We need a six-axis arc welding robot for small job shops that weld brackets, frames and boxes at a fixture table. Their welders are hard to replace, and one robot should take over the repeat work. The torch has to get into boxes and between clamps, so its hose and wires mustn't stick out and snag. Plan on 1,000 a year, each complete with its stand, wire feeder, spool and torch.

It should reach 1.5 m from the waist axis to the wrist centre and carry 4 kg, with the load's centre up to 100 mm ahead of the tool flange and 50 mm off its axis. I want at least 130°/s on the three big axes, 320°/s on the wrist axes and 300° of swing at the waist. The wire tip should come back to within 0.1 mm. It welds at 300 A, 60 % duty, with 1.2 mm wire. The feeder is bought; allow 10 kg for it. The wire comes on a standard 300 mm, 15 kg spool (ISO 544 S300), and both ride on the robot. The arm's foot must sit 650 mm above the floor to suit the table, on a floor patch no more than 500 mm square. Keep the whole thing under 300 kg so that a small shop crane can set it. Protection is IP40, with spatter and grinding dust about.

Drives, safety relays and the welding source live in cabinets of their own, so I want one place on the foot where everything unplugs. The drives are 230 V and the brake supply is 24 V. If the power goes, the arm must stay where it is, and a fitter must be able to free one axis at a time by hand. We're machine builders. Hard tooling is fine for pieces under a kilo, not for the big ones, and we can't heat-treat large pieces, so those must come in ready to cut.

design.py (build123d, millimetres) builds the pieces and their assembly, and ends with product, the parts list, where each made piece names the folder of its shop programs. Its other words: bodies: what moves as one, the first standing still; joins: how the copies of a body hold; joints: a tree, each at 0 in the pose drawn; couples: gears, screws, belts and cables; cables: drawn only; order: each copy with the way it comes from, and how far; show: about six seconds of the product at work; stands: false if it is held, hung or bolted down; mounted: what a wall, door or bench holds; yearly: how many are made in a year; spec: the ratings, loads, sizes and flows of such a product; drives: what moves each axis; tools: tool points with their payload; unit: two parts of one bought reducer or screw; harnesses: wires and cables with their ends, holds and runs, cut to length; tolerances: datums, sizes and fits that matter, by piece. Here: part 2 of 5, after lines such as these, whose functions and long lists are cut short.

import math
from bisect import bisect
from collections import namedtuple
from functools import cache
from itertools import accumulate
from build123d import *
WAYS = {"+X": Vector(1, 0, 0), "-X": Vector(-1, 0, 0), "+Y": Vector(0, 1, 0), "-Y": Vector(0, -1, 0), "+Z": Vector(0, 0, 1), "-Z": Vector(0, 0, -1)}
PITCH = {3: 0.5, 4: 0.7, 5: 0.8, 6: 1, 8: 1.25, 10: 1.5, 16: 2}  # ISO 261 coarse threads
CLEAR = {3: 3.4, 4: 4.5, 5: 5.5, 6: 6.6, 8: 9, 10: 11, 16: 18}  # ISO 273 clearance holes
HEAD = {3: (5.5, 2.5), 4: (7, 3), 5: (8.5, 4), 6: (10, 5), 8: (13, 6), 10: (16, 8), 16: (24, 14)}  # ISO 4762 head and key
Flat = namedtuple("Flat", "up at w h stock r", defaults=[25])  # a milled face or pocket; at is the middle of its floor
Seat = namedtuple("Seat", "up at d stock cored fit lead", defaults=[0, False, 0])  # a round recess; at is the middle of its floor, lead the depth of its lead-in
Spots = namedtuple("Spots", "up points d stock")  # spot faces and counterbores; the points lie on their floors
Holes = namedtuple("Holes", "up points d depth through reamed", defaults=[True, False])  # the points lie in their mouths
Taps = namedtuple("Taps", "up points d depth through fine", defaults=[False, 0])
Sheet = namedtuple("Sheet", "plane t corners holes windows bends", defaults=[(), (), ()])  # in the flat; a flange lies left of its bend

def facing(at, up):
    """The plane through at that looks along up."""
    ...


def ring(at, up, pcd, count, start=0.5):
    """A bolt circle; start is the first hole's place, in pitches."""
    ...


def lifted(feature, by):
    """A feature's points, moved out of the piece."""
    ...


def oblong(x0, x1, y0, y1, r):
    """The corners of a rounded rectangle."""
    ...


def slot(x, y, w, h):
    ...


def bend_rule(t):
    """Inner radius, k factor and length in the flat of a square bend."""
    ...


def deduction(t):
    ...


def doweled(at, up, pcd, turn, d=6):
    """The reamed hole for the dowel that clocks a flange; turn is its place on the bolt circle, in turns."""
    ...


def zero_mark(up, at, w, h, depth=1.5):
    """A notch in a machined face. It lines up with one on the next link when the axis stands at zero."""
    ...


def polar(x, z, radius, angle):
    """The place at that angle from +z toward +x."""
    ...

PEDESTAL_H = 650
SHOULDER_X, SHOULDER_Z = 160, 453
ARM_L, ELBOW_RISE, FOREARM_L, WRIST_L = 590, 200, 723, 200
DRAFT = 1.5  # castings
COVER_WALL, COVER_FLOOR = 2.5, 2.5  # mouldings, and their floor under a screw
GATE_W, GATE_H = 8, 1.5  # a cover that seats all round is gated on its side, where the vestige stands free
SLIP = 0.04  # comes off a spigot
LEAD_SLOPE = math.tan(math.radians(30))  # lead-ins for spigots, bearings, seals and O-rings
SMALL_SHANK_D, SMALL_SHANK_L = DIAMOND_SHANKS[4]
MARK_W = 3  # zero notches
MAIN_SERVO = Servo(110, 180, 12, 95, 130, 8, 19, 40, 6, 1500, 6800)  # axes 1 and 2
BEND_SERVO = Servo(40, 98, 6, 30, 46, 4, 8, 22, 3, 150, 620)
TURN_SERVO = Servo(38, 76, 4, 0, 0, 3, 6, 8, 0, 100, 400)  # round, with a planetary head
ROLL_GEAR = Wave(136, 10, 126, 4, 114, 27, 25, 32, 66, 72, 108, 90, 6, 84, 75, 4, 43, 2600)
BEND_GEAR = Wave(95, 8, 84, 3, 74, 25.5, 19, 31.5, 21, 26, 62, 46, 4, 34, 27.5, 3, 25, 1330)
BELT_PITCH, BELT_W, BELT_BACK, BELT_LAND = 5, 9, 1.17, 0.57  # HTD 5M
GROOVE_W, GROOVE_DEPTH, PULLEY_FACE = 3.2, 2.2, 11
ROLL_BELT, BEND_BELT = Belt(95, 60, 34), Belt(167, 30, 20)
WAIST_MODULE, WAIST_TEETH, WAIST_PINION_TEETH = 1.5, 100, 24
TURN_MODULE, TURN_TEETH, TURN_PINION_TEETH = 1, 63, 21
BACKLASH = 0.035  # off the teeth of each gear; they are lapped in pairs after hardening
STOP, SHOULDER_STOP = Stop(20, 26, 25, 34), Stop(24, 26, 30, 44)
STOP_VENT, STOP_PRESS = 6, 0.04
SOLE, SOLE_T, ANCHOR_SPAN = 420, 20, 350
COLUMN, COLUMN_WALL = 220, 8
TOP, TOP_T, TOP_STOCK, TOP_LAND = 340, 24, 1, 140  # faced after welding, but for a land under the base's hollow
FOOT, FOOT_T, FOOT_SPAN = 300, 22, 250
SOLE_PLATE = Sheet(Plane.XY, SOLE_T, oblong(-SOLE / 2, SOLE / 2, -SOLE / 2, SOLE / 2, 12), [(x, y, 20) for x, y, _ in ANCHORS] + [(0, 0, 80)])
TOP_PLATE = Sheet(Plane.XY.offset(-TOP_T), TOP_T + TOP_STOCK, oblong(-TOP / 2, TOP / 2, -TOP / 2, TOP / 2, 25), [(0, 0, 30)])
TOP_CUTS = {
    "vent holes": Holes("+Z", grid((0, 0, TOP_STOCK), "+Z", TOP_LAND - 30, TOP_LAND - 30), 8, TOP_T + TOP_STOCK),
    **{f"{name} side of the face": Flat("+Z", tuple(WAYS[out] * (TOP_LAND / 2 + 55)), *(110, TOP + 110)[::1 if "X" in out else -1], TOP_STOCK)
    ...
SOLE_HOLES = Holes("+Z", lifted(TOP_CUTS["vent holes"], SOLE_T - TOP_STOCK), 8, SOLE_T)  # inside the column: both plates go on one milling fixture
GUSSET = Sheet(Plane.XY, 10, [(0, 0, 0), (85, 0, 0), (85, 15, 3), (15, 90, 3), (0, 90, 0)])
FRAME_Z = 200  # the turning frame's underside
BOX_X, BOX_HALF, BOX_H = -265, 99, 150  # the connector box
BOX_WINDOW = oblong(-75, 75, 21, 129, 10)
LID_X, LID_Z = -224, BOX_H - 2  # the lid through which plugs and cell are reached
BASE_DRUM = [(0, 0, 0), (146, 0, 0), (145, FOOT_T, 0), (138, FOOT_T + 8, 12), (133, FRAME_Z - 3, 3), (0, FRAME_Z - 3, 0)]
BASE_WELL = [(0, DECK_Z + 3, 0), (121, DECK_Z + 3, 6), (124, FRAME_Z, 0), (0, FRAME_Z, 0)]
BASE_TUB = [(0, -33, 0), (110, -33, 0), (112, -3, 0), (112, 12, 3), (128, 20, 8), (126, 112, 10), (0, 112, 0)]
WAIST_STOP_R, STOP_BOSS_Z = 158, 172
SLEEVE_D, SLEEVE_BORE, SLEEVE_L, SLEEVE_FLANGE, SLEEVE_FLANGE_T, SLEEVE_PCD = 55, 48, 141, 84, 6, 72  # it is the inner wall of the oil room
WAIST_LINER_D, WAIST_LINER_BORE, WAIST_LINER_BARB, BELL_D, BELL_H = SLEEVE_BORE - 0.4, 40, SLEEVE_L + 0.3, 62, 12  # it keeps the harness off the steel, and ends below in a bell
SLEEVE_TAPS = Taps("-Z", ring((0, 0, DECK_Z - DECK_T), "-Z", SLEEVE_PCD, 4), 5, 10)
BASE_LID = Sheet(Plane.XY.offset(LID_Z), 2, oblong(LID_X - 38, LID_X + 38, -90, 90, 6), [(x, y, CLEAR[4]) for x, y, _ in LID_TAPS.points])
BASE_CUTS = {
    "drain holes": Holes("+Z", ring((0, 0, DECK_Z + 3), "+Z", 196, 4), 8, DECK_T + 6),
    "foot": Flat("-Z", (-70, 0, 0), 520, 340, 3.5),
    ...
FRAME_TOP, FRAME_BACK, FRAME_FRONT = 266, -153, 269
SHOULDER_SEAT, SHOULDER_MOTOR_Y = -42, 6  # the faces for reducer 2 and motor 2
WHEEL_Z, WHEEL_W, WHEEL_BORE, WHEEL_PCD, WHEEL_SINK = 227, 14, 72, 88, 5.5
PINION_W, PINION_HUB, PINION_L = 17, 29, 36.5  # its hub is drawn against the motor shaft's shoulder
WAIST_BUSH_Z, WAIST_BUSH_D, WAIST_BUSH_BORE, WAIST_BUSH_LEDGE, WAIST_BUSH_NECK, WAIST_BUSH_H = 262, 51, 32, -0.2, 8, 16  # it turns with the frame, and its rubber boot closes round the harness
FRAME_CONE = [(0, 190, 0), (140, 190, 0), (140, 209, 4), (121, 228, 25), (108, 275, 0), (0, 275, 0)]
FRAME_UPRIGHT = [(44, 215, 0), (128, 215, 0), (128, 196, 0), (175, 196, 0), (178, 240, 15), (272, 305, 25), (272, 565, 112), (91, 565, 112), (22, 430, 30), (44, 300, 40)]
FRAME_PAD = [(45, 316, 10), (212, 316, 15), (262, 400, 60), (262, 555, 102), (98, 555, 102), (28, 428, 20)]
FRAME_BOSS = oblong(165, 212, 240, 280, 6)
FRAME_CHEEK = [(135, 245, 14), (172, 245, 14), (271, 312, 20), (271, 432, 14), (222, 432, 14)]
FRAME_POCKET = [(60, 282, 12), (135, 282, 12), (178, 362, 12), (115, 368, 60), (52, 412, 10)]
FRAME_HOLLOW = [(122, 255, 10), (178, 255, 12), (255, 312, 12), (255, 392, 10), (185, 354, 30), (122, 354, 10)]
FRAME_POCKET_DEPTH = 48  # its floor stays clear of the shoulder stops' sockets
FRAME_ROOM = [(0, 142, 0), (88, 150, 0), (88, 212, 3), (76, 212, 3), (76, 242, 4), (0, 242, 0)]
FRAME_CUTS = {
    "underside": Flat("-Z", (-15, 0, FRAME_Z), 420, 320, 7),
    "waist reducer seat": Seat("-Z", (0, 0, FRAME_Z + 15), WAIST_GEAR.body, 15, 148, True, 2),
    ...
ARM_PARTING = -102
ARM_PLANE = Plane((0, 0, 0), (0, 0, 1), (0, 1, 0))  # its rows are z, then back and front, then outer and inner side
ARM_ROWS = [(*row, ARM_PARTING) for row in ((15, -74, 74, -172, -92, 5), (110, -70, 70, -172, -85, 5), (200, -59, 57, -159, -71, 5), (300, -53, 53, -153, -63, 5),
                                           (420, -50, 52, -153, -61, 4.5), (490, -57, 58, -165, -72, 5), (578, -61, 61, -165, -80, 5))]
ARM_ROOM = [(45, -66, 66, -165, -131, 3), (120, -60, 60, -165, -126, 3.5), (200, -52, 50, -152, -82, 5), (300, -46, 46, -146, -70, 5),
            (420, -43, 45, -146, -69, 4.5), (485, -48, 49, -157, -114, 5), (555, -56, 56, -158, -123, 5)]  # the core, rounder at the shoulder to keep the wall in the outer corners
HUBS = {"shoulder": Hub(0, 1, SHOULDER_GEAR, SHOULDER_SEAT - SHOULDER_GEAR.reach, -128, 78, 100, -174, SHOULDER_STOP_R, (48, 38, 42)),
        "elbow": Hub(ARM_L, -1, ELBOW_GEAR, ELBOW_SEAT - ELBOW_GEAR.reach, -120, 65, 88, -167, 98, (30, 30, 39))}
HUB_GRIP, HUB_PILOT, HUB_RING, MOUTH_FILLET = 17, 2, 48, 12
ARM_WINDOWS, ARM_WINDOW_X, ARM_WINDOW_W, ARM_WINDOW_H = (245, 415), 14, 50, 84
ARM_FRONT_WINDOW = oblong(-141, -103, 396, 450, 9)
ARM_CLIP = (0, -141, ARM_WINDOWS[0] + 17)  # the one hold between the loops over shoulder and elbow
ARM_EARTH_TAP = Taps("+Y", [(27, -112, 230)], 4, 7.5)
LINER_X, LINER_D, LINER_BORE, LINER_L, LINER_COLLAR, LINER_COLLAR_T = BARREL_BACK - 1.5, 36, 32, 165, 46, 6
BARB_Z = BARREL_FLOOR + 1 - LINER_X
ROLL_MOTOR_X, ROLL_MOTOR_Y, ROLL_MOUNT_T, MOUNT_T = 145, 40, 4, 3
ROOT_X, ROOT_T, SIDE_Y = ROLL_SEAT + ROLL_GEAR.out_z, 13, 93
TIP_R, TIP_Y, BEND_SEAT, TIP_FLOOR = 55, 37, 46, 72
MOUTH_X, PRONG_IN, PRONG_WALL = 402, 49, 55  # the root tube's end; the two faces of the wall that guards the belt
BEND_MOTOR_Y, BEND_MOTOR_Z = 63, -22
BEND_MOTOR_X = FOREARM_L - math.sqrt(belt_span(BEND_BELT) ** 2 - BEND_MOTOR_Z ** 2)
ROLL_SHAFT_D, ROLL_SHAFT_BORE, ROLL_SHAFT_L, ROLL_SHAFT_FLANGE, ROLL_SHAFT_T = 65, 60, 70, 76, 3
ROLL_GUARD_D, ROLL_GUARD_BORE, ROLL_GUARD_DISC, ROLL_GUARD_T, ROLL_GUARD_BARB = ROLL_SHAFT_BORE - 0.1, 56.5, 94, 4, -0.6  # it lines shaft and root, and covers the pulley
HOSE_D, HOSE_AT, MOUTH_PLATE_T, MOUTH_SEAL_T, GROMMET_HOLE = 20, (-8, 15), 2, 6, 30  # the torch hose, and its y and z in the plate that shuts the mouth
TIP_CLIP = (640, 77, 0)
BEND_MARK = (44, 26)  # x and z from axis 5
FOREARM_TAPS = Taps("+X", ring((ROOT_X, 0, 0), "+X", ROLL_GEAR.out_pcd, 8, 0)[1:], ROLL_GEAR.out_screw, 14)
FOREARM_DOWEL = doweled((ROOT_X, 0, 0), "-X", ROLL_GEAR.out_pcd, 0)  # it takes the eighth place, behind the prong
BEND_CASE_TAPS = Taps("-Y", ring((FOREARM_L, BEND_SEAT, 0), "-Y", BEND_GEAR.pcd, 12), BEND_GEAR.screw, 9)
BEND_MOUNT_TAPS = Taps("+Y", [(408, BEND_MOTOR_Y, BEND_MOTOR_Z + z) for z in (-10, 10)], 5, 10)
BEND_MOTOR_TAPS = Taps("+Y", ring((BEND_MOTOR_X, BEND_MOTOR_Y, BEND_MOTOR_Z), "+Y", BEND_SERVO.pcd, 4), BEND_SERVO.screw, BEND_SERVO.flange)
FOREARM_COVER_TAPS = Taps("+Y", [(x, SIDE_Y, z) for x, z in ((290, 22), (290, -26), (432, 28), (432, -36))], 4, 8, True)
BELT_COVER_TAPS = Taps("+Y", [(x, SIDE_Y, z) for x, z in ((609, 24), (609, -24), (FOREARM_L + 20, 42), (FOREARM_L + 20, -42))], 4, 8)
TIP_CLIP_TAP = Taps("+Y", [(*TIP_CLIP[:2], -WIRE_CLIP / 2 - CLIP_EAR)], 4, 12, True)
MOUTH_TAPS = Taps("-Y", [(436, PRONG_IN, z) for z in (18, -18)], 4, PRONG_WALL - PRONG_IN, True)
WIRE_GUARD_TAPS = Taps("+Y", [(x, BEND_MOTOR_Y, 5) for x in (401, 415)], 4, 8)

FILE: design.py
FOREARM_CUTS = {
    "flat side": Flat("+Y", (510, SIDE_Y, 0), 640, 140, 7),
    "motor plate seat": Flat("+Y", (403, BEND_MOTOR_Y, -14), 42, 58, 4, 5),
    "clip seat": Spots("+Y", [(*TIP_CLIP[:2], -6)], 28, 3),
    "motor plate threads": BEND_MOUNT_TAPS,
    "wire guard threads": WIRE_GUARD_TAPS,
    "motor cover threads": FOREARM_COVER_TAPS,
    "belt cover threads": BELT_COVER_TAPS,
    "clip thread": TIP_CLIP_TAP,
    "tip face": Flat("-Y", (FOREARM_L + 25, TIP_Y, 0), 200, 130, 6),
    "bend flange recess": Seat("-Y", (FOREARM_L, BEND_SEAT, 0), BEND_GEAR.od + 1, BEND_SEAT - TIP_Y, 66),
    "bend reducer seat": Seat("-Y", (FOREARM_L, TIP_FLOOR + 1, 0), BEND_GEAR.body, TIP_FLOOR + 1 - BEND_SEAT, 66, True, 1),
    "bend case threads": BEND_CASE_TAPS,
    "mouth plate threads": MOUTH_TAPS,
    "bend zero mark": zero_mark("-Y", (FOREARM_L + BEND_MARK[0], TIP_Y, BEND_MARK[1]), MARK_W, 22, 2),
    "root face": Flat("-X", (ROOT_X - HUB_PILOT, -25, 0), 240, 180, 5),
    "roll output seat": Seat("-X", (ROOT_X, 0, 0), ROLL_GEAR.out_d, HUB_PILOT, 56, True, 0.5),
    "roll shaft seat": Seat("-X", (ROOT_X + ROLL_SHAFT_T, 0, 0), ROLL_SHAFT_FLANGE, ROLL_SHAFT_T, 56, True),
    "root screw holes": Holes("-X", FOREARM_TAPS.points, CLEAR[6], ROOT_T),
    "root dowel hole": FOREARM_DOWEL,
    "roll zero mark": zero_mark("-X", (ROOT_X - HUB_PILOT, 0, 71), MARK_W, 14, 3),
}
ROOT_SCREW_SEAT = Seat("+X", (ROOT_X + ROOT_T, 0, 0), 104, 3, 62)  # cut from behind, through the root
FOREARM_COVER_EDGE = [(283, -40, 10), (320, -52, 40), (439, -50, 12), (439, 38, 12), (320, 40, 40), (283, 30, 10)]
FOREARM_PAD = [(282, -41, 11), (320, -53.5, 40), (440, -51.5, 13), (441.5, 0, 0), (440, 39.5, 13), (320, 41.5, 40), (282, 31, 11), (281, 0, 0)]  # the cover's rim lies on it all round
BELT_COVER_EDGE = [(602, -39, 10), (690, -52, 100), (FOREARM_L + 52, -52, 51), (FOREARM_L + 52, 52, 51), (690, 52, 100), (602, 39, 10)]
FOREARM_COVER_H, BELT_COVER_H, BOSS_R, BOSS_H = 6, 9, 24, 14
FOREARM_COVER_GATE, BELT_COVER_GATE = ((FOREARM_COVER_EDGE[2][0], 4, 0), "+X"), ((BELT_COVER_EDGE[0][0], 0, 0), "-X")
LABEL_FIELD, WIRE_RIDGE = oblong(318, 372, -22, 2, 6), oblong(670, FOREARM_L, -13, 13, 12)
FINGER_EDGE = 330 + deduction(MOUNT_T)
PLUG_X, PLUG_Z = 376, 19  # where the wrist's leads part from the arm's, above the belt
BEND_MOUNT = Sheet(facing((0, BEND_MOTOR_Y + MOUNT_T, 0), "-Y"), MOUNT_T,  # its two fingers take cable ties
                   [(FINGER_EDGE - 50, -38, 3), (345, -38, 2), (345, -44, 2), (389, -44, 2), (392, -41, 2), (421, -41, 5), (421, -3, 5), (392, -3, 2), (389, 0, 2), (353, 0, 2),
                    (353, PLUG_Z + 3, 3), (332, PLUG_Z + 3, 2), (332, PLUG_Z - 3, 2), (345, PLUG_Z - 3, 2), (345, -26, 2), (FINGER_EDGE - 50, -26, 3)],
                   [(x, z, CLEAR[4]) for x, _, z in BEND_MOTOR_TAPS.points] + [(BEND_MOTOR_X, BEND_MOTOR_Z, BEND_SERVO.spigot + 0.3)],
                   [slot(x, z, 10, CLEAR[5]) for x, _, z in BEND_MOUNT_TAPS.points], [[(FINGER_EDGE - deduction(MOUNT_T) / 2, z) for z in (-38, -26)]])
GUARD_TIES = [(412, PLUG_Z), (508, -4)]  # motor 6's leads are tied behind a plate, which stands between them and the belt
WIRE_GUARD = Sheet(facing((0, BEND_MOTOR_Y + 1.5, 0), "-Y"), 1.5, [(395, -1, 3), (432, -1, 4), (445, -15, 4), (517, -15, 4), (517, 12, 4), (470, 28, 10), (395, 28, 3)],
                   [(x, z, CLEAR[4]) for x, _, z in WIRE_GUARD_TAPS.points], [slot(x, z + side * 4, 6, 2.5) for x, z in GUARD_TIES for side in (1, -1)])
MOUTH_EDGE = PRONG_IN - deduction(MOUTH_PLATE_T)
MOUTH_PLATE = Sheet(facing((MOUTH_X - MOUTH_PLATE_T, 0, 0), "+X"), MOUTH_PLATE_T,
                    [(-48, -53.5, 23), (43, -53.5, 3), (43, -28, 1.5), (MOUTH_EDGE + 44, -28, 5), (MOUTH_EDGE + 44, 28, 5), (43, 28, 1.5), (43, 48.5, 3), (-48, 48.5, 23)],
                    [(*HOSE_AT, GROMMET_HOLE)] + [(MOUTH_EDGE + x - MOUTH_X + MOUTH_PLATE_T, z, CLEAR[4]) for x, _, z in MOUTH_TAPS.points],
                    bends=[[(MOUTH_EDGE + deduction(MOUTH_PLATE_T) / 2, z) for z in (28, -28)]])
MOUTH_SEAL = Sheet(MOUTH_PLATE.plane.offset(-MOUTH_SEAL_T), MOUTH_SEAL_T,  # self-adhesive and flame-retardant; it presses on the cast walls and wipes the hose
                   [(-52, -57.5, 24), (PRONG_IN + 1.5, -57.5, 1), (PRONG_IN + 1.5, 52.5, 1), (-52, 52.5, 24)], [(*HOSE_AT, HOSE_D + 0.5)])

# ---------------------------------------------------------------- wrist
WRIST_IN, WRIST_HUB, WRIST_RIM, WRIST_HUB_R = 14, BEND_SEAT - BEND_GEAR.out_z, 44, 35  # its inner side, the face on reducer 5, the cover's seat
TURN_Y = TURN_MODULE * (TURN_TEETH + TURN_PINION_TEETH) / 2
# Motor 6 sits in the nose, with the gear that it drives. On the bench a set screw moves it along its oval seat until the pair has 0.01 of play,
# and its two screws are then tightened from the open back
MESH_SET, MESH_TRAVEL, EAR_DEPTH = 0.08, 0.3, 8
TROUGH_X, BULKHEAD_X, NOSE_X, NOSE_FRONT = 57, 130, 140, 190.5
NOSE_R, LOBE_R, HOSE_BORE = 44, 26, 40
BEARING_D, BEARING_OD, BEARING_W = 55, 72, 9  # 71811, sealed, a pair matched back to back
NIP = 0.6  # the gear bears on the inner rings alone, even if both bearings are 0.25 under their width
SHIM_T, RETAINER_NIP, RETAINER_SKIRT = 0.5, 0.03, 1.5  # the retainer seats on a shim, which is chosen 0.02 to 0.06 thinner than the gap that the outer rings leave
NOSE_FACE = NOSE_FRONT - RETAINER_NIP - RETAINER_SKIRT - SHIM_T
BEARING_X = NOSE_FRONT - 2 * BEARING_W
TURN_GEAR_X, TURN_GEAR_W, TURN_GEAR_PCD, TURN_GEAR_SINK, HEAD_L, HEAD_SHAFT = 164, 7.5, 47.5, 3.2, 22, 8
SPINDLE_END, FLANGE_D, FLANGE_T, FLANGE_PCD, RETAINER_D, RETAINER_T, RETAINER_PCD = BEARING_X - 1.8, 76, 6, 66, 86, 3, 78.5
TUBE_D, TUBE_BORE, TUBE_Y, TUBE_L, TUBE_COLLAR, TUBE_COLLAR_T = 19, 15, 22, 63, 30, 4.8  # reducer 5 traps its collar
GUARD_D, GUARD_BORE, GUARD_T, GUARD_Z = 58, 18.3, 3, 58.4  # a disc that snaps on the tube and keeps the wires off pulley and belt
# The hose bush sheathes the torch's live swivel from the hose's jacket to the torch body; the spindle's gear traps its collar
BUSH_D, BUSH_BORE, BUSH_L, BUSH_SEAT, BUSH_END, BUSH_COLLAR, BUSH_COLLAR_L = 40, 30, 74, 11, 10, 44, 23
CHANNEL_W, CHANNEL_L, GRIP_X, GRIP_L, CHANNEL_LID_T = 8, 70, 37, 8, 1.5  # the way of motor 6's leads; its lid squeezes a rubber sleeve on them
WRIST_GRIP = 8
WRIST_TAPS = Taps("-Y", ring((0, WRIST_HUB, 0), "-Y", BEND_GEAR.out_pcd, 8), BEND_GEAR.out_screw, 10)
WRIST_DOWEL = doweled((0, WRIST_HUB, 0), "+Y", BEND_GEAR.out_pcd, 0.5, 4)
MESH_TAP = Taps("+Y", [(NOSE_X + 17, TURN_Y + LOBE_R, 0)], 4, 8, True)
CHANNEL_TAPS = Taps("-Y", [(x, WRIST_IN, 0) for x in (-14, CHANNEL_L + 6)], 3, 5.5)
NOSE_TAPS = Taps("-X", [(NOSE_X, y, side * z) for y, z in ((7, 38), (-30.5, 23.5)) for side in (1, -1)], 4, 10)
NOSE_DOWELS = [(NOSE_X, -13, z) for z in (36, -36)]
TURN_MOTOR_TAPS = Taps("-X", [(NOSE_X + EAR_DEPTH, TURN_Y - 9, z) for z in (23, -23)], 3, 7)
WRIST_COVER_TAPS = Taps("+Y", [(x, WRIST_RIM, z) for x, z in ((112, 25), (112, -25))], 3, 7)
RETAINER_TAPS = Taps("+X", ring((NOSE_FACE, 0, 0), "+X", RETAINER_PCD, 6), 3, 8)
WRIST_CUTS = {
    "inner side": Flat("-Y", (25, WRIST_IN, 0), 140, 90, 4, 10),
    "wire channel": Flat("-Y", (CHANNEL_L / 2, TUBE_Y, 0), CHANNEL_L, CHANNEL_W, TUBE_Y - WRIST_IN, CHANNEL_W / 2),
    "wire passage": Flat("-Y", (CHANNEL_L - 12, 29, 0), 24, CHANNEL_W, 7, CHANNEL_W / 2),
    "lid threads": CHANNEL_TAPS,
    "counterbores": Spots("-Y", lifted(WRIST_TAPS, WRIST_GRIP), 8, 6),
    "hub face": Seat("+Y", (0, WRIST_HUB + 1.5, 0), 80, 5),
    "clearance to the forearm": Seat("+Y", (0, TIP_Y - 4, 0), 2 * TROUGH_X, 15, 100),
    "bend output seat": Seat("+Y", (0, WRIST_HUB, 0), BEND_GEAR.out_d, 1.5, 0, True, 0.4),
    "wire tube seat": Seat("+Y", (0, TUBE_Y, 0), TUBE_COLLAR, WRIST_HUB - TUBE_Y, 0, True),
    "wire hole": Holes("+Y", [(0, TUBE_Y, 0)], 16, 12),
    "hub screw holes": Holes("+Y", WRIST_TAPS.points, CLEAR[4], 16),
    "hub dowel hole": WRIST_DOWEL,
    "zero mark": zero_mark("+Y", (BEND_MARK[0], WRIST_HUB + 5, BEND_MARK[1] - 4), MARK_W, 14, 2),
    "cover seat": Flat("+Y", (88, WRIST_RIM, 0), 80, 80, 4, 5),
    "motor room": Flat("+Y", (94, 22, 0), 68, 42, WRIST_RIM - 22, 5),
    "cover threads": WRIST_COVER_TAPS,
    "nose face": Flat("+X", (NOSE_X, -15, 0), 200, 110, 5),
    "bush seat": Seat("+X", (BULKHEAD_X - 4, 0, 0), BUSH_D, 14, 0, True, 0.5),
    "hose relief": Seat("+X", (92, 0, 0), 30, BULKHEAD_X - 4 - 92),
    "motor passage": Seat("+X", (BULKHEAD_X - 8, TURN_Y, 0), TURN_SERVO.side + 1, 18, lead=0.5),
    "nose screw holes": Holes("+X", NOSE_TAPS.points, CLEAR[4], 12),
    "dowel hole": Holes("+X", NOSE_DOWELS[:1], 4, 12, True, True),
    "diamond pin hole": Holes("+X", NOSE_DOWELS[1:], SMALL_SHANK_D, 12, True, True),
    "nose screw seats": Spots("-X", lifted(NOSE_TAPS, WRIST_GRIP), 14, 4),
}
NOSE_CUTS = {
    "joint face": Flat("-X", (NOSE_X, -15, 0), 200, 110, 3),
    "gear room": Seat("-X", (BEARING_X + 1, 0, 0), 67, BEARING_X + 1 - NOSE_X, 56),
    "motor seat": Seat("-X", (NOSE_X + HEAD_L + 1, TURN_Y, 0), TURN_SERVO.side, HEAD_L + 1, 0, True, 0.5),
    "motor seat, inner end": Seat("-X", (NOSE_X + HEAD_L + 1, TURN_Y - MESH_TRAVEL, 0), TURN_SERVO.side, HEAD_L + 1, 0, True),
    "pinion room": Seat("-X", (BEARING_X + 1, TURN_Y, 0), 26, 11),
    "ear room": Flat("-X", (*TURN_MOTOR_TAPS.points[0][:2], 0), 10, 56, EAR_DEPTH, 5),
    "motor threads": TURN_MOTOR_TAPS,
    "joint threads": NOSE_TAPS,
    "dowel holes": Holes("-X", NOSE_DOWELS, 4, 7, False, True),
    "front face": Flat("+X", (NOSE_FACE, -15, 0), 200, 110, 3),
    "bearing seat": Seat("+X", (BEARING_X, 0, 0), BEARING_OD, NOSE_FACE - BEARING_X, 56, True, 0.8),
    "retainer threads": RETAINER_TAPS,
    "scallops": Spots("+X", [(TURN_GEAR_X + 2, TURN_Y + 10, z) for z in (24, -24)], 8, 14),  # in the lobe's front edge
    "set screw thread": MESH_TAP,
}
SHIM_R = RETAINER_D / 2 - 0.5
RETAINER_SHIM = Sheet(facing((NOSE_FACE, 0, 0), "+X"), SHIM_T, oblong(-SHIM_R, SHIM_R, -SHIM_R, SHIM_R, SHIM_R), [(y, z, CLEAR[3]) for _, y, z in RETAINER_TAPS.points] + [(0, 0, BEARING_OD + 0.4)])
CHANNEL_LID = Sheet(facing((0, WRIST_IN, 0), "-Y"), CHANNEL_LID_T, oblong(-20, CHANNEL_L + 12, -12, 12, 8), [(x, z, CLEAR[3]) for x, _, z in CHANNEL_TAPS.points])
WRIST_COVER_EDGE = [(TROUGH_X, -24, 5), (100, -29, 40), (127.5, -29, 4), (127.5, 29, 4), (100, 29, 40), (TROUGH_X, 24, 5)]
WRIST_COVER_H = 20.5
TURN_GEAR_TAPS = Taps("-Z", ring((0, 0, SPINDLE_END - WRIST_L), "-Z", TURN_GEAR_PCD, 6), 3, 8)
FLANGE_TAPS = Taps("+Z", ring((0, 0, 0), "+Z", FLANGE_PCD, 4), 5, FLANGE_T, True)
FLANGE_DOWEL_TURN = 0.06
FLANGE_DOWEL = Holes("+Z", ring((0, 0, 0), "+Z", FLANGE_PCD, 1, FLANGE_DOWEL_TURN), SMALL_SHANK_D, FLANGE_T, True, True)
SPINDLE_CUTS = {"tool threads": FLANGE_TAPS, "tool dowel hole": FLANGE_DOWEL, "zero mark": zero_mark("+Z", (-FLANGE_D / 2 - 2, 0, 0), 8, MARK_W, FLANGE_T + 0.3), "gear threads": TURN_GEAR_TAPS}

# ---------------------------------------------------------------- torch
MOUNT_D, MOUNT_L, MOUNT_BORE, MOUNT_GRIP = 82, 32, 40, 10
MOUNT_GROOVE_D, MOUNT_GROOVE = 80, (7, 4)
TORCH_TAPS = Taps("+Z", ring((0, 0, MOUNT_L), "+Z", 64, 4, 0), 4, 10)
MOUNT_CUTS = {
    "counterbores": Spots("+Z", lifted(FLANGE_TAPS, MOUNT_GRIP), 9.5, MOUNT_L - MOUNT_GRIP),
    "flange screw holes": Holes("+Z", lifted(FLANGE_TAPS, MOUNT_GRIP), CLEAR[5], MOUNT_GRIP),
    "torch threads": TORCH_TAPS,
    "dowel hole": Holes("-Z", FLANGE_DOWEL.points, 4, 7, False, True),
}
TORCH_BODY = [(4, -28, 0), (19.9, -28, 1), (19.9, 0, 0), (38, 0, 0), (38, 7, 2), (27, 7, 0),
              *[(r, z + rise, 0) for z in (20, 26, 32) for r, rise in ((27, 0), (25.8, 0.4), (25.8, 2), (27, 2.4))],  # grip rings
              (27, 38, 6), (18, 46, 3), (17, 88, 4), (12, 94, 0), (10, 94, 0), (10, 105, 0), (4, 105, 0)]
NECK_D, NECK_RUN, NECK_R, NECK_ANGLE, NECK_END, NECK_NUT = 15, 119, 100, 22, 25, 26
NOZZLE_L, TIP_L = 70, 28
SWIVEL_X = NOSE_X - BUSH_SEAT + BUSH_END + 0.4  # where the hose meets the torch's rotary union

# ---------------------------------------------------------------- turned pieces but for flange and mount
# Outside and bore of each as (diameter, z) or (diameter, z, radius), from its top end down; every spigot and seat has a lead-in.
Turned = namedtuple("Turned", "outside inside")


def plain(d, top, bottom, c=0.5):
    """A cylinder with both edges broken; a negative c for a bore."""
    return [(d - 2 * c, top), (d, top - abs(c)), (d, bottom + abs(c)), (d - 2 * c, bottom)]


def collared(d, length, collar, t):
    """A spigot that stands on z = 0, over a collar."""
    return [(d - 1, length), (d, length - 0.5), (d, 0), (collar - 0.6, 0), (collar, -0.3), (collar, 0.3 - t), (collar - 0.6, -t)]


def stepped(d, top, step, bore, bottom):
    """A recess over a smaller bore."""
    return [(d + 1, top), (d, top - 0.5), (d, step), (bore + 1, step), (bore, step - 0.5), (bore, bottom + 0.5), (bore + 1, bottom)]


def barb(hole, ledge, tip, nose, neck):
    """A snap barb, from its tip to the ledge that catches behind the hole's edge."""
    return [(nose, tip), (hole + 2 * BARB, ledge + math.copysign(1, tip - ledge)), (hole + 2 * BARB, ledge), (neck, ledge)]


def pulley_od(teeth):
    return round(teeth * BELT_PITCH / math.pi - 2 * BELT_LAND, 2)


def hollow_pulley(gear, teeth, collar, web, sink=0):
    """A pulley that is centred on the input of a strain wave unit, which ends at z = 0; sink is a turned recess for its screws' heads."""
    od, inside = pulley_od(teeth), stepped(gear.in_d, collar, 0, gear.bore, sink - web)
    recess = [(gear.in_d + 1, sink - web), (gear.in_d + 1, -web)] if sink else []
    return Turned([(od + 5, collar), (od + 5, PULLEY_FACE - web), (od, PULLEY_FACE - web), (od, 0.3 - web), (od - 0.6, -web)], inside + recess)


def stop_pin(stop):
    """It stands on the floor of its socket; the bore lets the air out."""
    return Turned(plain(stop.d + STOP_PRESS, stop.sunk + stop.high, 0, 1), plain(STOP_VENT, stop.sunk + stop.high, 0, -0.3))


PRESS, BARB = 0.09, 0.7  # a light press centres the acetal pieces; a barb or a trapped collar holds each
CASE_PLAY = 0.12  # of a cycloidal reducer in its seat, H8/f7
ROLL_PULLEY_WEB, BEND_PULLEY_WEB = 11, 6.5
PULLEY_GRIP = {ROLL_GEAR: 6.5, BEND_GEAR: 3}
TURNED = {
    "waist sleeve": Turned([(SLEEVE_D - 2.4, SLEEVE_L), (SLEEVE_D - SLIP, SLEEVE_L - 4), *collared(SLEEVE_D - SLIP, SLEEVE_L, SLEEVE_FLANGE, SLEEVE_FLANGE_T)[2:]],
                           [(SLEEVE_BORE, SLEEVE_L), *plain(SLEEVE_BORE, SLEEVE_L, -SLEEVE_FLANGE_T, -1.5)[2:]]),
    "waist liner": Turned([*barb(SLEEVE_BORE, WAIST_LINER_BARB, WAIST_LINER_BARB + 2.7, WAIST_LINER_D, WAIST_LINER_D), (WAIST_LINER_D, -SLEEVE_FLANGE_T),
                           *plain(BELL_D, -SLEEVE_FLANGE_T, -SLEEVE_FLANGE_T - BELL_H)],
                          [(WAIST_LINER_D - 3.2, WAIST_LINER_BARB + 2.7), (WAIST_LINER_D - 3.2, WAIST_LINER_BARB - 10), (WAIST_LINER_BORE, WAIST_LINER_BARB - 30), (WAIST_LINER_BORE, -SLEEVE_FLANGE_T - BELL_H, 10)]),
    "waist bush": Turned([*plain(WAIST_BUSH_D + 9, WAIST_BUSH_H, WAIST_BUSH_NECK), (WAIST_BUSH_D + PRESS, WAIST_BUSH_NECK), *barb(WAIST_BUSH_D, WAIST_BUSH_LEDGE, -3, WAIST_BUSH_D - 0.6, WAIST_BUSH_D + PRESS)[::-1]],
                         [*plain(WAIST_BUSH_BORE, WAIST_BUSH_H, WAIST_BUSH_NECK, -0.8), (WAIST_BUSH_D - 4, WAIST_BUSH_NECK), (WAIST_BUSH_D - 4, -3)]),
    "waist wheel": Turned(plain(WAIST_MODULE * (WAIST_TEETH + 2), WHEEL_W, 0), plain(WHEEL_BORE, WHEEL_W, 0, -0.5)),
    "waist pinion": Turned([(PINION_HUB - 1, PINION_L), (PINION_HUB, PINION_L - 0.5), (PINION_HUB, PINION_W), *plain(WAIST_MODULE * (WAIST_PINION_TEETH + 2), PINION_W, 0)],
                           plain(MAIN_SERVO.shaft, PINION_L, 0, -0.5)),
    "stop pin": stop_pin(STOP),
    "shoulder stop pin": stop_pin(SHOULDER_STOP),
    "roll pulley": hollow_pulley(ROLL_GEAR, ROLL_BELT.driven, 3, ROLL_PULLEY_WEB),
    "bend pulley": hollow_pulley(BEND_GEAR, BEND_BELT.driven, 5.5, BEND_PULLEY_WEB, BEND_PULLEY_WEB - PULLEY_GRIP[BEND_GEAR]),
    "roll shaft": Turned(collared(ROLL_SHAFT_D, ROLL_SHAFT_L, ROLL_SHAFT_FLANGE - 0.1, ROLL_SHAFT_T - 0.1),
                         [*plain(ROLL_SHAFT_BORE, ROLL_SHAFT_L, 0, -0.8)[:2], (ROLL_SHAFT_BORE, ROLL_GUARD_BARB + 0.2), (ROLL_SHAFT_BORE + 2, ROLL_GUARD_BARB + 0.2), (ROLL_SHAFT_BORE + 2, 0.1 - ROLL_SHAFT_T)]),
    "roll guard": Turned([(ROLL_GUARD_DISC, ROLL_SHAFT_L + ROLL_GUARD_T, 3), (ROLL_GUARD_DISC, ROLL_SHAFT_L), (ROLL_GUARD_D, ROLL_SHAFT_L),
                          *barb(ROLL_SHAFT_BORE, ROLL_GUARD_BARB, -ROLL_SHAFT_T, ROLL_GUARD_D - 0.3, ROLL_GUARD_D)[::-1], (ROLL_GUARD_D - 0.3, -ROOT_T - 3)],
                         [(ROLL_GUARD_BORE, ROLL_SHAFT_L + ROLL_GUARD_T, 5), (ROLL_GUARD_BORE, -ROOT_T - 3, 1.2)]),
    "hose liner": Turned([*plain(LINER_D - 0.2, LINER_L, 0)[:2], *barb(LINER_D, BARB_Z, BARB_Z + 4, LINER_D - 0.2, LINER_D + PRESS), *collared(LINER_D + PRESS, LINER_L, LINER_COLLAR, LINER_COLLAR_T)[2:]],
                         plain(LINER_BORE, LINER_L, -LINER_COLLAR_T, -0.8)),
    "wire tube": Turned([(GUARD_BORE - 0.4, TUBE_L), (TUBE_D, TUBE_L - 1.1), (TUBE_D, GUARD_Z + GUARD_T + 0.15), (GUARD_BORE - 0.1, GUARD_Z + GUARD_T + 0.15), (GUARD_BORE - 0.1, GUARD_Z),
                         (TUBE_D, GUARD_Z), *collared(TUBE_D, TUBE_L, TUBE_COLLAR + PRESS, TUBE_COLLAR_T)[2:]], plain(TUBE_BORE, TUBE_L, -TUBE_COLLAR_T, -0.8)),
    "pulley guard": Turned(plain(GUARD_D, GUARD_T, 0, 0.4), [(GUARD_BORE, GUARD_T), *plain(GUARD_BORE, GUARD_T, 0, -0.4)[2:]]),
    "hose bush": Turned([*plain(HOSE_BORE - 3, BUSH_L, 0, 0.4)[:2], (HOSE_BORE - 3, BUSH_SEAT + BUSH_COLLAR_L), *plain(BUSH_COLLAR, BUSH_SEAT + BUSH_COLLAR_L, BUSH_SEAT, 0.3),
                         (BUSH_D + PRESS, BUSH_SEAT), *plain(BUSH_D + PRESS, BUSH_L, 0, 0.4)[2:]],
                        [*plain(BUSH_BORE, BUSH_L, 0, -1)[:2], (BUSH_BORE, BUSH_END), (HOSE_D + 2, BUSH_END), (HOSE_D + 2, 0, 4)]),
    "bearing retainer": Turned(plain(RETAINER_D, RETAINER_T, -RETAINER_SKIRT, 0.3),
                               [*plain(68, RETAINER_T, 0, -0.3)[:2], (68, 0), (BEARING_OD + 0.3, 0), *plain(BEARING_OD + 0.3, 0, -RETAINER_SKIRT, -0.3)[2:]]),
    "flange spindle": Turned([(FLANGE_D - 1, 0), (FLANGE_D - SLIP, -0.5), (FLANGE_D - SLIP, -FLANGE_T), (59, -FLANGE_T), (59, NOSE_FRONT - WRIST_L), (BEARING_D, NOSE_FRONT - WRIST_L),
                              (BEARING_D, SPINDLE_END - WRIST_L + 0.5), (BEARING_D - 1, SPINDLE_END - WRIST_L)], plain(HOSE_BORE, 0, SPINDLE_END - WRIST_L, -0.5)),
    "spindle gear": Turned([(60, BEARING_X - TURN_GEAR_X), (60, TURN_GEAR_W), *plain(TURN_MODULE * (TURN_TEETH + 2), TURN_GEAR_W, 0, 0.3)],
                           stepped(BEARING_D + SLIP, BEARING_X - TURN_GEAR_X, SPINDLE_END - NIP - TURN_GEAR_X, HOSE_BORE, 0)),
    "spindle pinion": Turned(plain(TURN_MODULE * (TURN_PINION_TEETH + 2), TURN_GEAR_W, 0, 0.3), plain(HEAD_SHAFT, TURN_GEAR_W, 0, -0.3)),
    "torch mount": Turned([*plain(MOUNT_D, MOUNT_L, -2, 1)[:2], (MOUNT_D, MOUNT_GROOVE[0]), *[(MOUNT_GROOVE_D, z) for z in MOUNT_GROOVE], (MOUNT_D, MOUNT_GROOVE[1]), *plain(MOUNT_D, MOUNT_L, -2, 1)[2:]],
                          [(MOUNT_BORE + 1, MOUNT_L), (MOUNT_BORE, MOUNT_L - 0.5), (MOUNT_BORE, 0.5), (MOUNT_BORE + 1, 0), (FLANGE_D, 0), (FLANGE_D, -1.5), (FLANGE_D + 1, -2)]),
}
KEYWAYS = {"waist pinion": (MAIN_SERVO.key, 12.3), "spindle pinion": (2, 5)}  # DIN 6885: width, and floor from the axis
SHAFT_END_TAP = Taps("-Z", [(0, 0, 0)], 6, 18)  # DIN 332 D
WHEEL_TAPS = Taps("+Z", ring((0, 0, 0), "+Z", WHEEL_PCD, 6), 5, 11)
INPUT_TAPS = {gear: Taps("-Z", ring((0, 0, 0), "-Z", gear.in_pcd, 6), gear.in_screw, 6) for gear in (ROLL_GEAR, BEND_GEAR)}
TURN_GEAR_GRIP = SPINDLE_END - TURN_GEAR_X - TURN_GEAR_SINK
RETAINER_GRIP = 2.7


def sunk(up, at, pcd, count, d, grip, sink, wide=1):
    """A ring of counterbored screw holes; at lies in the plane of the heads' seats."""
    points = ring((0, 0, at), up, pcd, count)
    return {"counterbores": Spots(up, points, HEAD[d][0] + wide, sink), "screw holes": Holes(up, points, CLEAR[d], grip)}


DRILLED = {
    "waist sleeve": {"screw holes": Holes("-Z", ring((0, 0, -SLEEVE_FLANGE_T), "-Z", SLEEVE_PCD, len(SLEEVE_TAPS.points)), CLEAR[5], SLEEVE_FLANGE_T)},
    "waist wheel": sunk("+Z", WHEEL_W - WHEEL_SINK, WHEEL_PCD, 6, 5, WHEEL_W - WHEEL_SINK, WHEEL_SINK),
    "roll pulley": sunk("-Z", -PULLEY_GRIP[ROLL_GEAR], ROLL_GEAR.in_pcd, 6, ROLL_GEAR.in_screw, PULLEY_GRIP[ROLL_GEAR], ROLL_PULLEY_WEB - PULLEY_GRIP[ROLL_GEAR], 0.5),
    "bend pulley": {"screw holes": Holes("-Z", lifted(INPUT_TAPS[BEND_GEAR], PULLEY_GRIP[BEND_GEAR]), CLEAR[BEND_GEAR.in_screw], PULLEY_GRIP[BEND_GEAR])},
    "bearing retainer": {**sunk("+Z", RETAINER_GRIP - RETAINER_SKIRT, RETAINER_PCD, 6, 3, RETAINER_GRIP, RETAINER_T + RETAINER_SKIRT - RETAINER_GRIP, 0.5),
                         "zero mark": zero_mark("+Z", (-RETAINER_D / 2, 0, RETAINER_T), 8, MARK_W, 0.8)},
    "spindle gear": sunk("-Z", TURN_GEAR_SINK, TURN_GEAR_PCD, 6, 3, TURN_GEAR_GRIP, TURN_GEAR_SINK, 0.5),
    "flange spindle": SPINDLE_CUTS,
    "torch mount": MOUNT_CUTS,
}


# ================================================================ ways of shaping
def arcs(corners):
    """Each corner (x, y, radius) of an outline as start, middle, end and centre of its arc, and the sense of its turn."""
    out = []
    for before, (x, y, r), after in zip(corners[-1:] + corners[:-1], corners, corners[1:] + corners[:1]):
        p = Vector(x, y)
        a, b = (Vector(*before[:2]) - p).normalized(), (Vector(*after[:2]) - p).normalized()
        if not r:
            out.append((p, p, p, p, 0))
            continue
        half, inward = math.acos(a.dot(b)) / 2, (a + b).normalized()
        centre = p + inward * (r / math.sin(half))
        out.append((p + a * (r / math.tan(half)), centre - inward * r, p + b * (r / math.tan(half)), centre, 1 if b.cross(a).Z > 0 else -1))
    return out


def outline(corners, plane=Plane.XY):
    """A sketch of straight lines with rounded corners."""
    clockwise = sum(a[0] * b[1] - a[1] * b[0] for a, b in zip(corners, corners[1:] + corners[:1])) < 0
    rounds, edges = arcs(corners[::-1] if clockwise else corners), []
    for (start, middle, end, _, turn), following in zip(rounds, rounds[1:] + rounds[:1]):
        if turn:
            edges.append(Edge.make_three_point_arc(start, middle, end))
        if (following[0] - end).length > 1e-5:
            edges.append(Edge.make_line(end, following[0]))
    return plane * Face(Wire(edges))


def inset(corners, by):
    """A convex outline, drawn in on all sides."""
    out = []
    for (x, y, r), (*_, centre, _) in zip(corners, arcs(corners)):
        p = Vector(x, y) + (centre - Vector(x, y)) * (by / r)
        out.append((p.X, p.Y, max(r - by, 1)))
    return out


def flipped(corners):
    """An outline in x and z as it is seen from +y."""
    return [(x, -z, *rest) for x, z, *rest in corners]


def prism(corners, plane, height):
    return Solid.extrude(outline(corners, plane), plane.z_dir * height)

def rod(d, z0, z1, plane=Plane.XY):
    return Solid.make_cylinder(d / 2, z1 - z0, plane.offset(z0))


def block(x0, x1, y0, y1, z0, z1, r=0):
    box = Solid.make_box(x1 - x0, y1 - y0, z1 - z0, Plane((x0, y0, z0)))
    return box.fillet(r, box.edges()) if r else box


def turned(profile, plane=Plane.XY):
    """A profile of (radius, z) or (radius, z, fillet), revolved about the plane's normal."""
    corners = [(*p, 0)[:3] for p in profile]
    return Solid.revolve(outline(corners, Plane(plane.origin, plane.x_dir, -plane.y_dir)), 360, Axis(plane.origin, plane.z_dir))


def band(bore, d, z0, z1, c=0.0):
    """The profile of a plain ring, with its edges broken by c."""
    a, b = bore / 2, d / 2
    if not c:
        return [(a, z0), (b, z0), (b, z1), (a, z1)]
    return [(a + c, z0), (b - c, z0), (b, z0 + c), (b, z1 - c), (b - c, z1), (a + c, z1), (a, z1 - c), (a, z0 + c)]


def hexagon(across, z0, z1, plane=Plane.XY):
    return prism([(*polar(0, 0, across / math.sqrt(3), 60 * k + 30), 0) for k in range(6)], plane.offset(z0), z1 - z0)


def mound(corners, plane, height, edge=0, draft=DRAFT):
    """An outline drawn up from the plane with draft, its top edge rounded."""
    solid = Solid.extrude_taper(outline(corners) if isinstance(corners, list) else corners, (0, 0, abs(height)), draft)
    if edge:
        solid = solid.fillet(edge, solid.faces().sort_by(Axis.Z)[-1].edges())
    return (solid if height > 0 else solid.mirror(Plane.XY)).transform_shape(plane.reverse_transform)


def slab(corners, plane, below, above, edge=0):
    """A cast body with its parting in the plane and draft to both sides."""
    return mound(corners, plane, above, edge) + mound(corners, plane, below, edge)


def tap_drill(taps):
    """Diameter and depth of the hole under a thread."""
    pitch = taps.fine or PITCH[taps.d]
    return round(taps.d - pitch + 0.01, 1), taps.depth + 2 * pitch


def cutters(cut):
    """What a machined feature takes away."""
    if isinstance(cut, Flat):
        return [prism(oblong(-cut.w / 2, cut.w / 2, -cut.h / 2, cut.h / 2, cut.r), facing(cut.at, cut.up), cut.stock)]
    r = cut.d / 2
    if isinstance(cut, Seat):
        mouth = [(r, cut.stock - cut.lead), (r + cut.lead * LEAD_SLOPE, cut.stock)] if cut.lead else [(r, cut.stock)]
        return [turned([(0, 0), (r, 0), *mouth, (0, cut.stock)], facing(cut.at, cut.up))]
    if isinstance(cut, Spots):
        return [rod(cut.d, 0, cut.stock, facing(p, cut.up)) for p in cut.points]
    if cut.through:
        return [rod(cut.d, -cut.depth, 0, facing(p, cut.up)) for p in cut.points]
    if isinstance(cut, Holes) and not cut.reamed:
        return [turned([(0, 0), (r, 0), (r, -cut.depth), (0, -cut.depth - 0.18 * cut.d)], facing(p, cut.up)) for p in cut.points]
    core, deep = tap_drill(cut) if isinstance(cut, Taps) else (cut.d - 0.2, cut.depth + 1)
    profile = [(0, 0), (r, 0), (r, -cut.depth), (core / 2, -cut.depth), (core / 2, -deep), (0, -deep - 0.18 * core)]
    return [turned(profile, facing(p, cut.up)) for p in cut.points]


def folded(sheet):
    """A sheet metal piece: its flat, cut through at each bend, with the flanges turned up square."""
    r, _, allowance = bend_rule(sheet.t)
    flat = outline(sheet.corners)
    for hole in [Face(Wire.make_circle(d / 2, Plane((x, y, 0)))) for x, y, d in sheet.holes] + [outline(w) for w in sheet.windows]:
        flat -= hole
    parts, zones = [], []
    for a, b in sheet.bends:
        along = Vector(b) - Vector(a)
        zone = Plane(a, along, (0, 0, 1))
        flat -= outline(oblong(-0.01, along.length + 0.01, -allowance / 2, allowance / 2, 0), zone)
        zones.append((zone, along.length))
    faces = list(flat.faces())
    for zone, length in zones:
        hinge = Axis(zone.from_local_coords((0, -allowance / 2, r + sheet.t)), zone.x_dir)
        flange = min(faces, key=lambda f: f.distance_to(zone.from_local_coords((length / 2, allowance / 2 + 0.1))))
        faces.remove(flange)
        parts.append(Solid.extrude(flange, (0, 0, sheet.t)).translate(-zone.y_dir * allowance).rotate(hinge, 90))
        root = Plane(zone.from_local_coords((0, -allowance / 2)), zone.x_dir, -zone.y_dir)
        parts.append(Solid.revolve(outline(oblong(0, length, 0, sheet.t, 0), root), 90, hinge))
    return [part.transform_shape(sheet.plane.reverse_transform) for part in [Solid.extrude(faces[0], (0, 0, sheet.t))] + parts]


def gear_outline(module, teeth):
    """Involute teeth of 20 degrees, one of them on +x."""
    pitch, angle = module * teeth / 2, math.radians(20)
    base, tip, root = pitch * math.cos(angle), pitch + module, pitch - 1.25 * module

    def flank(k, side, r):
        rolled = math.acos(min(base / r, 1))
        t = 2 * math.pi * k / teeth + side * ((math.pi * module / 2 - BACKLASH) / (2 * pitch) + math.tan(angle) - angle - math.tan(rolled) + rolled)
        return Vector(r * math.cos(t), r * math.sin(t))

    low, edges = max(base, root), []
    for k in range(teeth):
        for side in (-1, 1):
            edges.append(Edge.make_three_point_arc(*(flank(k, side, r) for r in (low, pitch, tip))))
            if low > root:
                edges.append(Edge.make_line(flank(k, side, root), flank(k, side, low)))
        edges += [Edge.make_line(flank(k, -1, tip), flank(k, 1, tip)), Edge.make_line(flank(k, 1, root), flank(k + 1, -1, root))]
    return Face(Wire(edges))


def section(x, y0, y1, z0, z1, n, mid, slope):
    """The outline across X at x: y0 to y1 wide at height mid, z0 to z1 high. n: 2 an ellipse, 6 nearly square. Both halves lean in from mid by slope."""
    y, half, edges = (y0 + y1) / 2, (y1 - y0) / 2, []
    for high in (z1 - mid, z0 - mid):
        lean = slope * abs(high)
        turns = [k * math.pi / 400 for k in range(401)]
        rise = [abs(math.sin(t)) ** (2 / n) if 0 < k < 400 else 0 for k, t in enumerate(turns)]
        fine = [(y + (half - lean * r) * math.copysign(abs(math.cos(t)) ** (2 / n), math.cos(t)), mid + high * r) for t, r in zip(turns, rise)]
        run = [0, *accumulate(math.dist(a, b) for a, b in zip(fine, fine[1:]))]
        spots = [(bisect(run, s := run[-1] * k / 12) - 1, s) for k in range(1, 12)]
        between = [[a + (b - a) * (s - run[i]) / (run[i + 1] - run[i]) for a, b in zip(fine[i], fine[i + 1])] for i, s in spots]
        ways = [Vector(0, -lean, way * high).normalized() * (run[-1] / 12) for way in (1, -1)]
        edges.append(Edge.make_spline([Vector(x, *p) for p in (fine[0], *between, fine[-1])], ways, parameters=list(range(13)), scale=False))
    return Wire(edges)


def even(rows, count=22):
    """Rows at even steps, on curves that pass through the given ones and never overshoot them."""
    steps = [math.hypot(b[0] - a[0], max(abs(v - u) for u, v in zip(a[1:5], b[1:5]))) for a, b in zip(rows, rows[1:])]
    rates = [[(v - u) / h for u, v in zip(a, b)] for a, b, h in zip(rows, rows[1:], steps)]
    slopes = [rates[0], *([2 * p * q / (p + q) if p * q > 0 else 0 for p, q in zip(a, b)] for a, b in zip(rates, rates[1:])), rates[-1]]
    out = []
    for i in range(count):
        s, k = i * sum(steps) / (count - 1), 0
        while k < len(steps) - 1 and s > steps[k]:
            s, k = s - steps[k], k + 1
        t, h = s / steps[k], steps[k]
        out.append([(1 + 2 * t) * (1 - t) ** 2 * a + t * (1 - t) ** 2 * h * p + t * t * (3 - 2 * t) * b + t * t * (t - 1) * h * q
                    for a, b, p, q in zip(rows[k], rows[k + 1], slopes[k], slopes[k + 1])])
    return out


def sculpted(rows, draft=0.0, at=Plane.XY):
    """A smooth solid along X through rows (x, y0, y1, z0, z1, n, mid); mid, the parting, may be left off."""
    rows = even([(*r, (r[3] + r[4]) / 2)[:7] for r in rows])
    near = [(rows[max(k - 1, 0)], rows[min(k + 1, len(rows) - 1)]) for k in range(len(rows))]
    steep = [math.hypot(1, max(abs(b[1] - a[1]), abs(b[2] - a[2])) / (b[0] - a[0])) for a, b in near]
    return Solid.make_loft([at * section(*r, math.tan(math.radians(draft)) * s) for r, s in zip(rows, steep)])


def wells(screws, d, wall, floor, height):
    """The drafted wells in which a cover's screws sit."""
    r = HEAD[d][0] / 2 + 0.8 + wall
    return [Solid.make_cone(r, r + 0.04 * (height + 3), height + 3, Plane((x, y, floor))) for x, y in screws]


def blended(body, *raised, radius):
    """A body with what rises from it, rounded where they meet."""
    whole = body.fuse(*raised)
    return whole.fillet(radius, new_edges(body, *raised, combined=whole))


def gate_land(at, out):
    """The small upright face in a drafted wall at which the gate is cut off."""
    return prism(oblong(-1, 0, -GATE_W / 2, GATE_W / 2, 0), Plane(at, WAYS[out], (0, 0, 1)), GATE_H)


def cover_sides(skin, screws, d, height, root=0):
    """A moulded cover that lies with its rim on z = 0: its outside, and the room inside; root is the fillet round the screws' bosses."""
    holes = [Solid.make_cone(CLEAR[d] / 2, CLEAR[d] / 2 + 0.1, COVER_FLOOR, Plane((x, y, 0))) for x, y in screws]
    outside = skin(0).cut(*wells(screws, d, 0, COVER_FLOOR, height), *holes)
    inside, bosses = skin(COVER_WALL), wells(screws, d, COVER_WALL - 0.5, -1, height)
    room = max(inside.cut(*bosses).solids(), key=lambda s: s.volume)
    if root:
        room = room.fillet(root, [edge for edge in new_edges(inside, *bosses, combined=room) if edge.center().Z > 0.01])
    return outside, room


# ================================================================ pedestal
def make_sole_plate():
    with BuildPart() as plate:
        add(folded(SOLE_PLATE))
        add(cutters(SOLE_HOLES), mode=Mode.SUBTRACT)
    return plate.part


def make_column():
    with BuildPart() as column:
        with BuildSketch():
            RectangleRounded(COLUMN, COLUMN, 2 * COLUMN_WALL)
            RectangleRounded(COLUMN - 2 * COLUMN_WALL, COLUMN - 2 * COLUMN_WALL, COLUMN_WALL, mode=Mode.SUBTRACT)
        extrude(amount=PEDESTAL_H - SOLE_T - TOP_T)
    return column.part


def make_gusset():
    with BuildPart() as gusset:
        add(folded(GUSSET))
    return gusset.part


def make_base_lid():
    with BuildPart() as lid:
        add(folded(BASE_LID))
    return lid.part


def make_top_plate():
    with BuildPart() as plate:
        add(folded(TOP_PLATE))
        for cut in TOP_CUTS.values():
            add(cutters(cut), mode=Mode.SUBTRACT)
    return plate.part


# ================================================================ castings: the body as cast, its core, and the machined piece
@cache
def base_skin():
    with BuildPart() as skin:
        parting = Plane.XY.offset(-3)
        add(mound(oblong(-FOOT / 2, FOOT / 2, -FOOT / 2, FOOT / 2, 22), parting, FOOT_T + 5, 3))
        add(turned(BASE_DRUM))
        add(mound(oblong(BOX_X - 5.8, -60, -BOX_HALF, BOX_HALF, 8), parting, BOX_H + 3, 3))
        add(mound(oblong(-WAIST_STOP_R - 24, -128, -28, 28, 10), Plane.XY.offset(LID_Z), STOP_BOSS_Z + 3 - LID_Z))  # stop boss
        add(turned(BASE_WELL), mode=Mode.SUBTRACT)
    return skin.part


def service_window():
    return mound(oblong(LID_X - 22, LID_X + 32, -70, 70, 10), Plane.XY.offset(LID_Z - 10), 35)


@cache
def base_core():
    with BuildPart() as core:
        add(turned(BASE_TUB))
        add(block(-200, -60, -78, 78, 14, 108, 10))  # cable tunnel
        add(block(BOX_X + 15, -146, -86, 86, 9, BOX_H - 9, 6))  # board room
        add(prism(BOX_WINDOW, facing((BOX_X - 12, 0, 0), "+X"), 40))
        add(service_window())
        add(block(-WAIST_STOP_R - 22, -138, -28, 28, LID_Z - 14, BOX_H, 4), mode=Mode.SUBTRACT)  # under the stop boss
    return core.part


def make_base():
    with BuildPart() as base:
        add(base_skin())
        add(base_core(), mode=Mode.SUBTRACT)
        for cut in BASE_CUTS.values():
            add(cutters(cut), mode=Mode.SUBTRACT)
    return base.part


@cache
def frame_skin():
    shoulder = facing((SHOULDER_X, 0, SHOULDER_Z), "+Y")
    with BuildPart() as skin:
        add(turned(FRAME_CONE))
        add(block(FRAME_BACK - 20, -60, -62, 62, 185, 280))  # pad of motor 1
        add(slab(oblong(FRAME_BACK - 5, 160, FRAME_Z - 6, FRAME_TOP + 4, 0), Plane.XZ, -145, 145), mode=Mode.INTERSECT)
        add(slab(FRAME_UPRIGHT, Plane.XZ, -38, 39, 7))
        add(slab(FRAME_BOSS, Plane.XZ, -16, 16, 3))
        add(mound(FRAME_PAD, Plane.XZ.offset(30), 3 - SHOULDER_SEAT - 30))
        add(mound(FRAME_CHEEK, Plane.XZ.offset(-20), -44, 12))
        add(turned([(0, SHOULDER_MOTOR_Y + 3), (78, SHOULDER_MOTOR_Y + 3, 4), (84, 70), (0, 70)], shoulder), mode=Mode.SUBTRACT)  # recess of motor 2
        add(turned([(0, -50), (76, -50), (74, -19.5, 4), (0, -19.5)], shoulder), mode=Mode.SUBTRACT)
    return skin.part


def frame_core():
    return turned(FRAME_ROOM)


def frame_hollow():
    """The recess in the left side, which runs on behind the cheek."""
    return mound(FRAME_POCKET, Plane.XZ.offset(-38), FRAME_POCKET_DEPTH, 6, 2) + slab(FRAME_HOLLOW, Plane.XZ.offset(-9), -19, 19, 6)


def make_turning_frame():
    with BuildPart() as frame:
        add(frame_skin())
        add(frame_core(), mode=Mode.SUBTRACT)
        add(frame_hollow(), mode=Mode.SUBTRACT)
        for cut in FRAME_CUTS.values():
            add(cutters(cut), mode=Mode.SUBTRACT)
    return frame.part


@cache
def arm_skin():
    with BuildPart() as skin:
        add(sculpted(ARM_ROWS, DRAFT, ARM_PLANE))
        for hub in HUBS.values():
            face = hub.face + HUB_PILOT + 3
            add(turned([(0, hub.back), (hub.r - 0.5, hub.back, 2), (hub.r, ARM_PARTING), (hub.r - 1, face), (0, face)], facing((0, 0, hub.z), "+Y")))
            add(mound(oblong(-36, 36, -19, 19, 12), facing((0, -135, hub.z + hub.way * 126), "-Y"), 3 - hub.pad - 135))  # pad of the shield
            w, length, high = hub.lug
            add(mound(oblong(-w / 2, w / 2, -length / 2, length / 2, 5), facing((0, hub.face - 6, hub.z + hub.way * hub.stop), "+Y"), high + 6, 2))  # stop lug
            add(turned([(0, hub.face - 6), (20, hub.face - 6, 3), (21, face + 12), (0, face + 12)], facing((0, 0, hub.z), "+Y")), mode=Mode.SUBTRACT)  # oil pocket
    return skin.part


def arm_windows():
    edge = oblong(-ARM_WINDOW_W / 2, ARM_WINDOW_W / 2, -ARM_WINDOW_H / 2, ARM_WINDOW_H / 2, 23)
    return [mound(edge, facing((ARM_WINDOW_X, -100, z), "+Y"), 65) for z in ARM_WINDOWS]


@cache
def arm_core():
    with BuildPart() as core:
        add(sculpted(ARM_ROOM, at=ARM_PLANE))
        add(rod(36, -15, 2, facing((ARM_WINDOW_X - 3, *ARM_CLIP[1:]), "+Y")), mode=Mode.SUBTRACT)  # clip boss
        add(rod(14, -42, 2, facing(ARM_EARTH_TAP.points[0], "+Y")), mode=Mode.SUBTRACT)  # earth boss
        for hub in HUBS.values():  # the mouths through which the harness bends over the hubs
            add(turned([(0, 0), (hub.mouth, 0, MOUTH_FILLET), (hub.mouth, 60), (0, 60)], facing((0, hub.back, hub.z), "-Y")))
        add(arm_windows())
        add(prism(ARM_FRONT_WINDOW, facing((31, 0, 0), "+X"), 32))
    return core.part
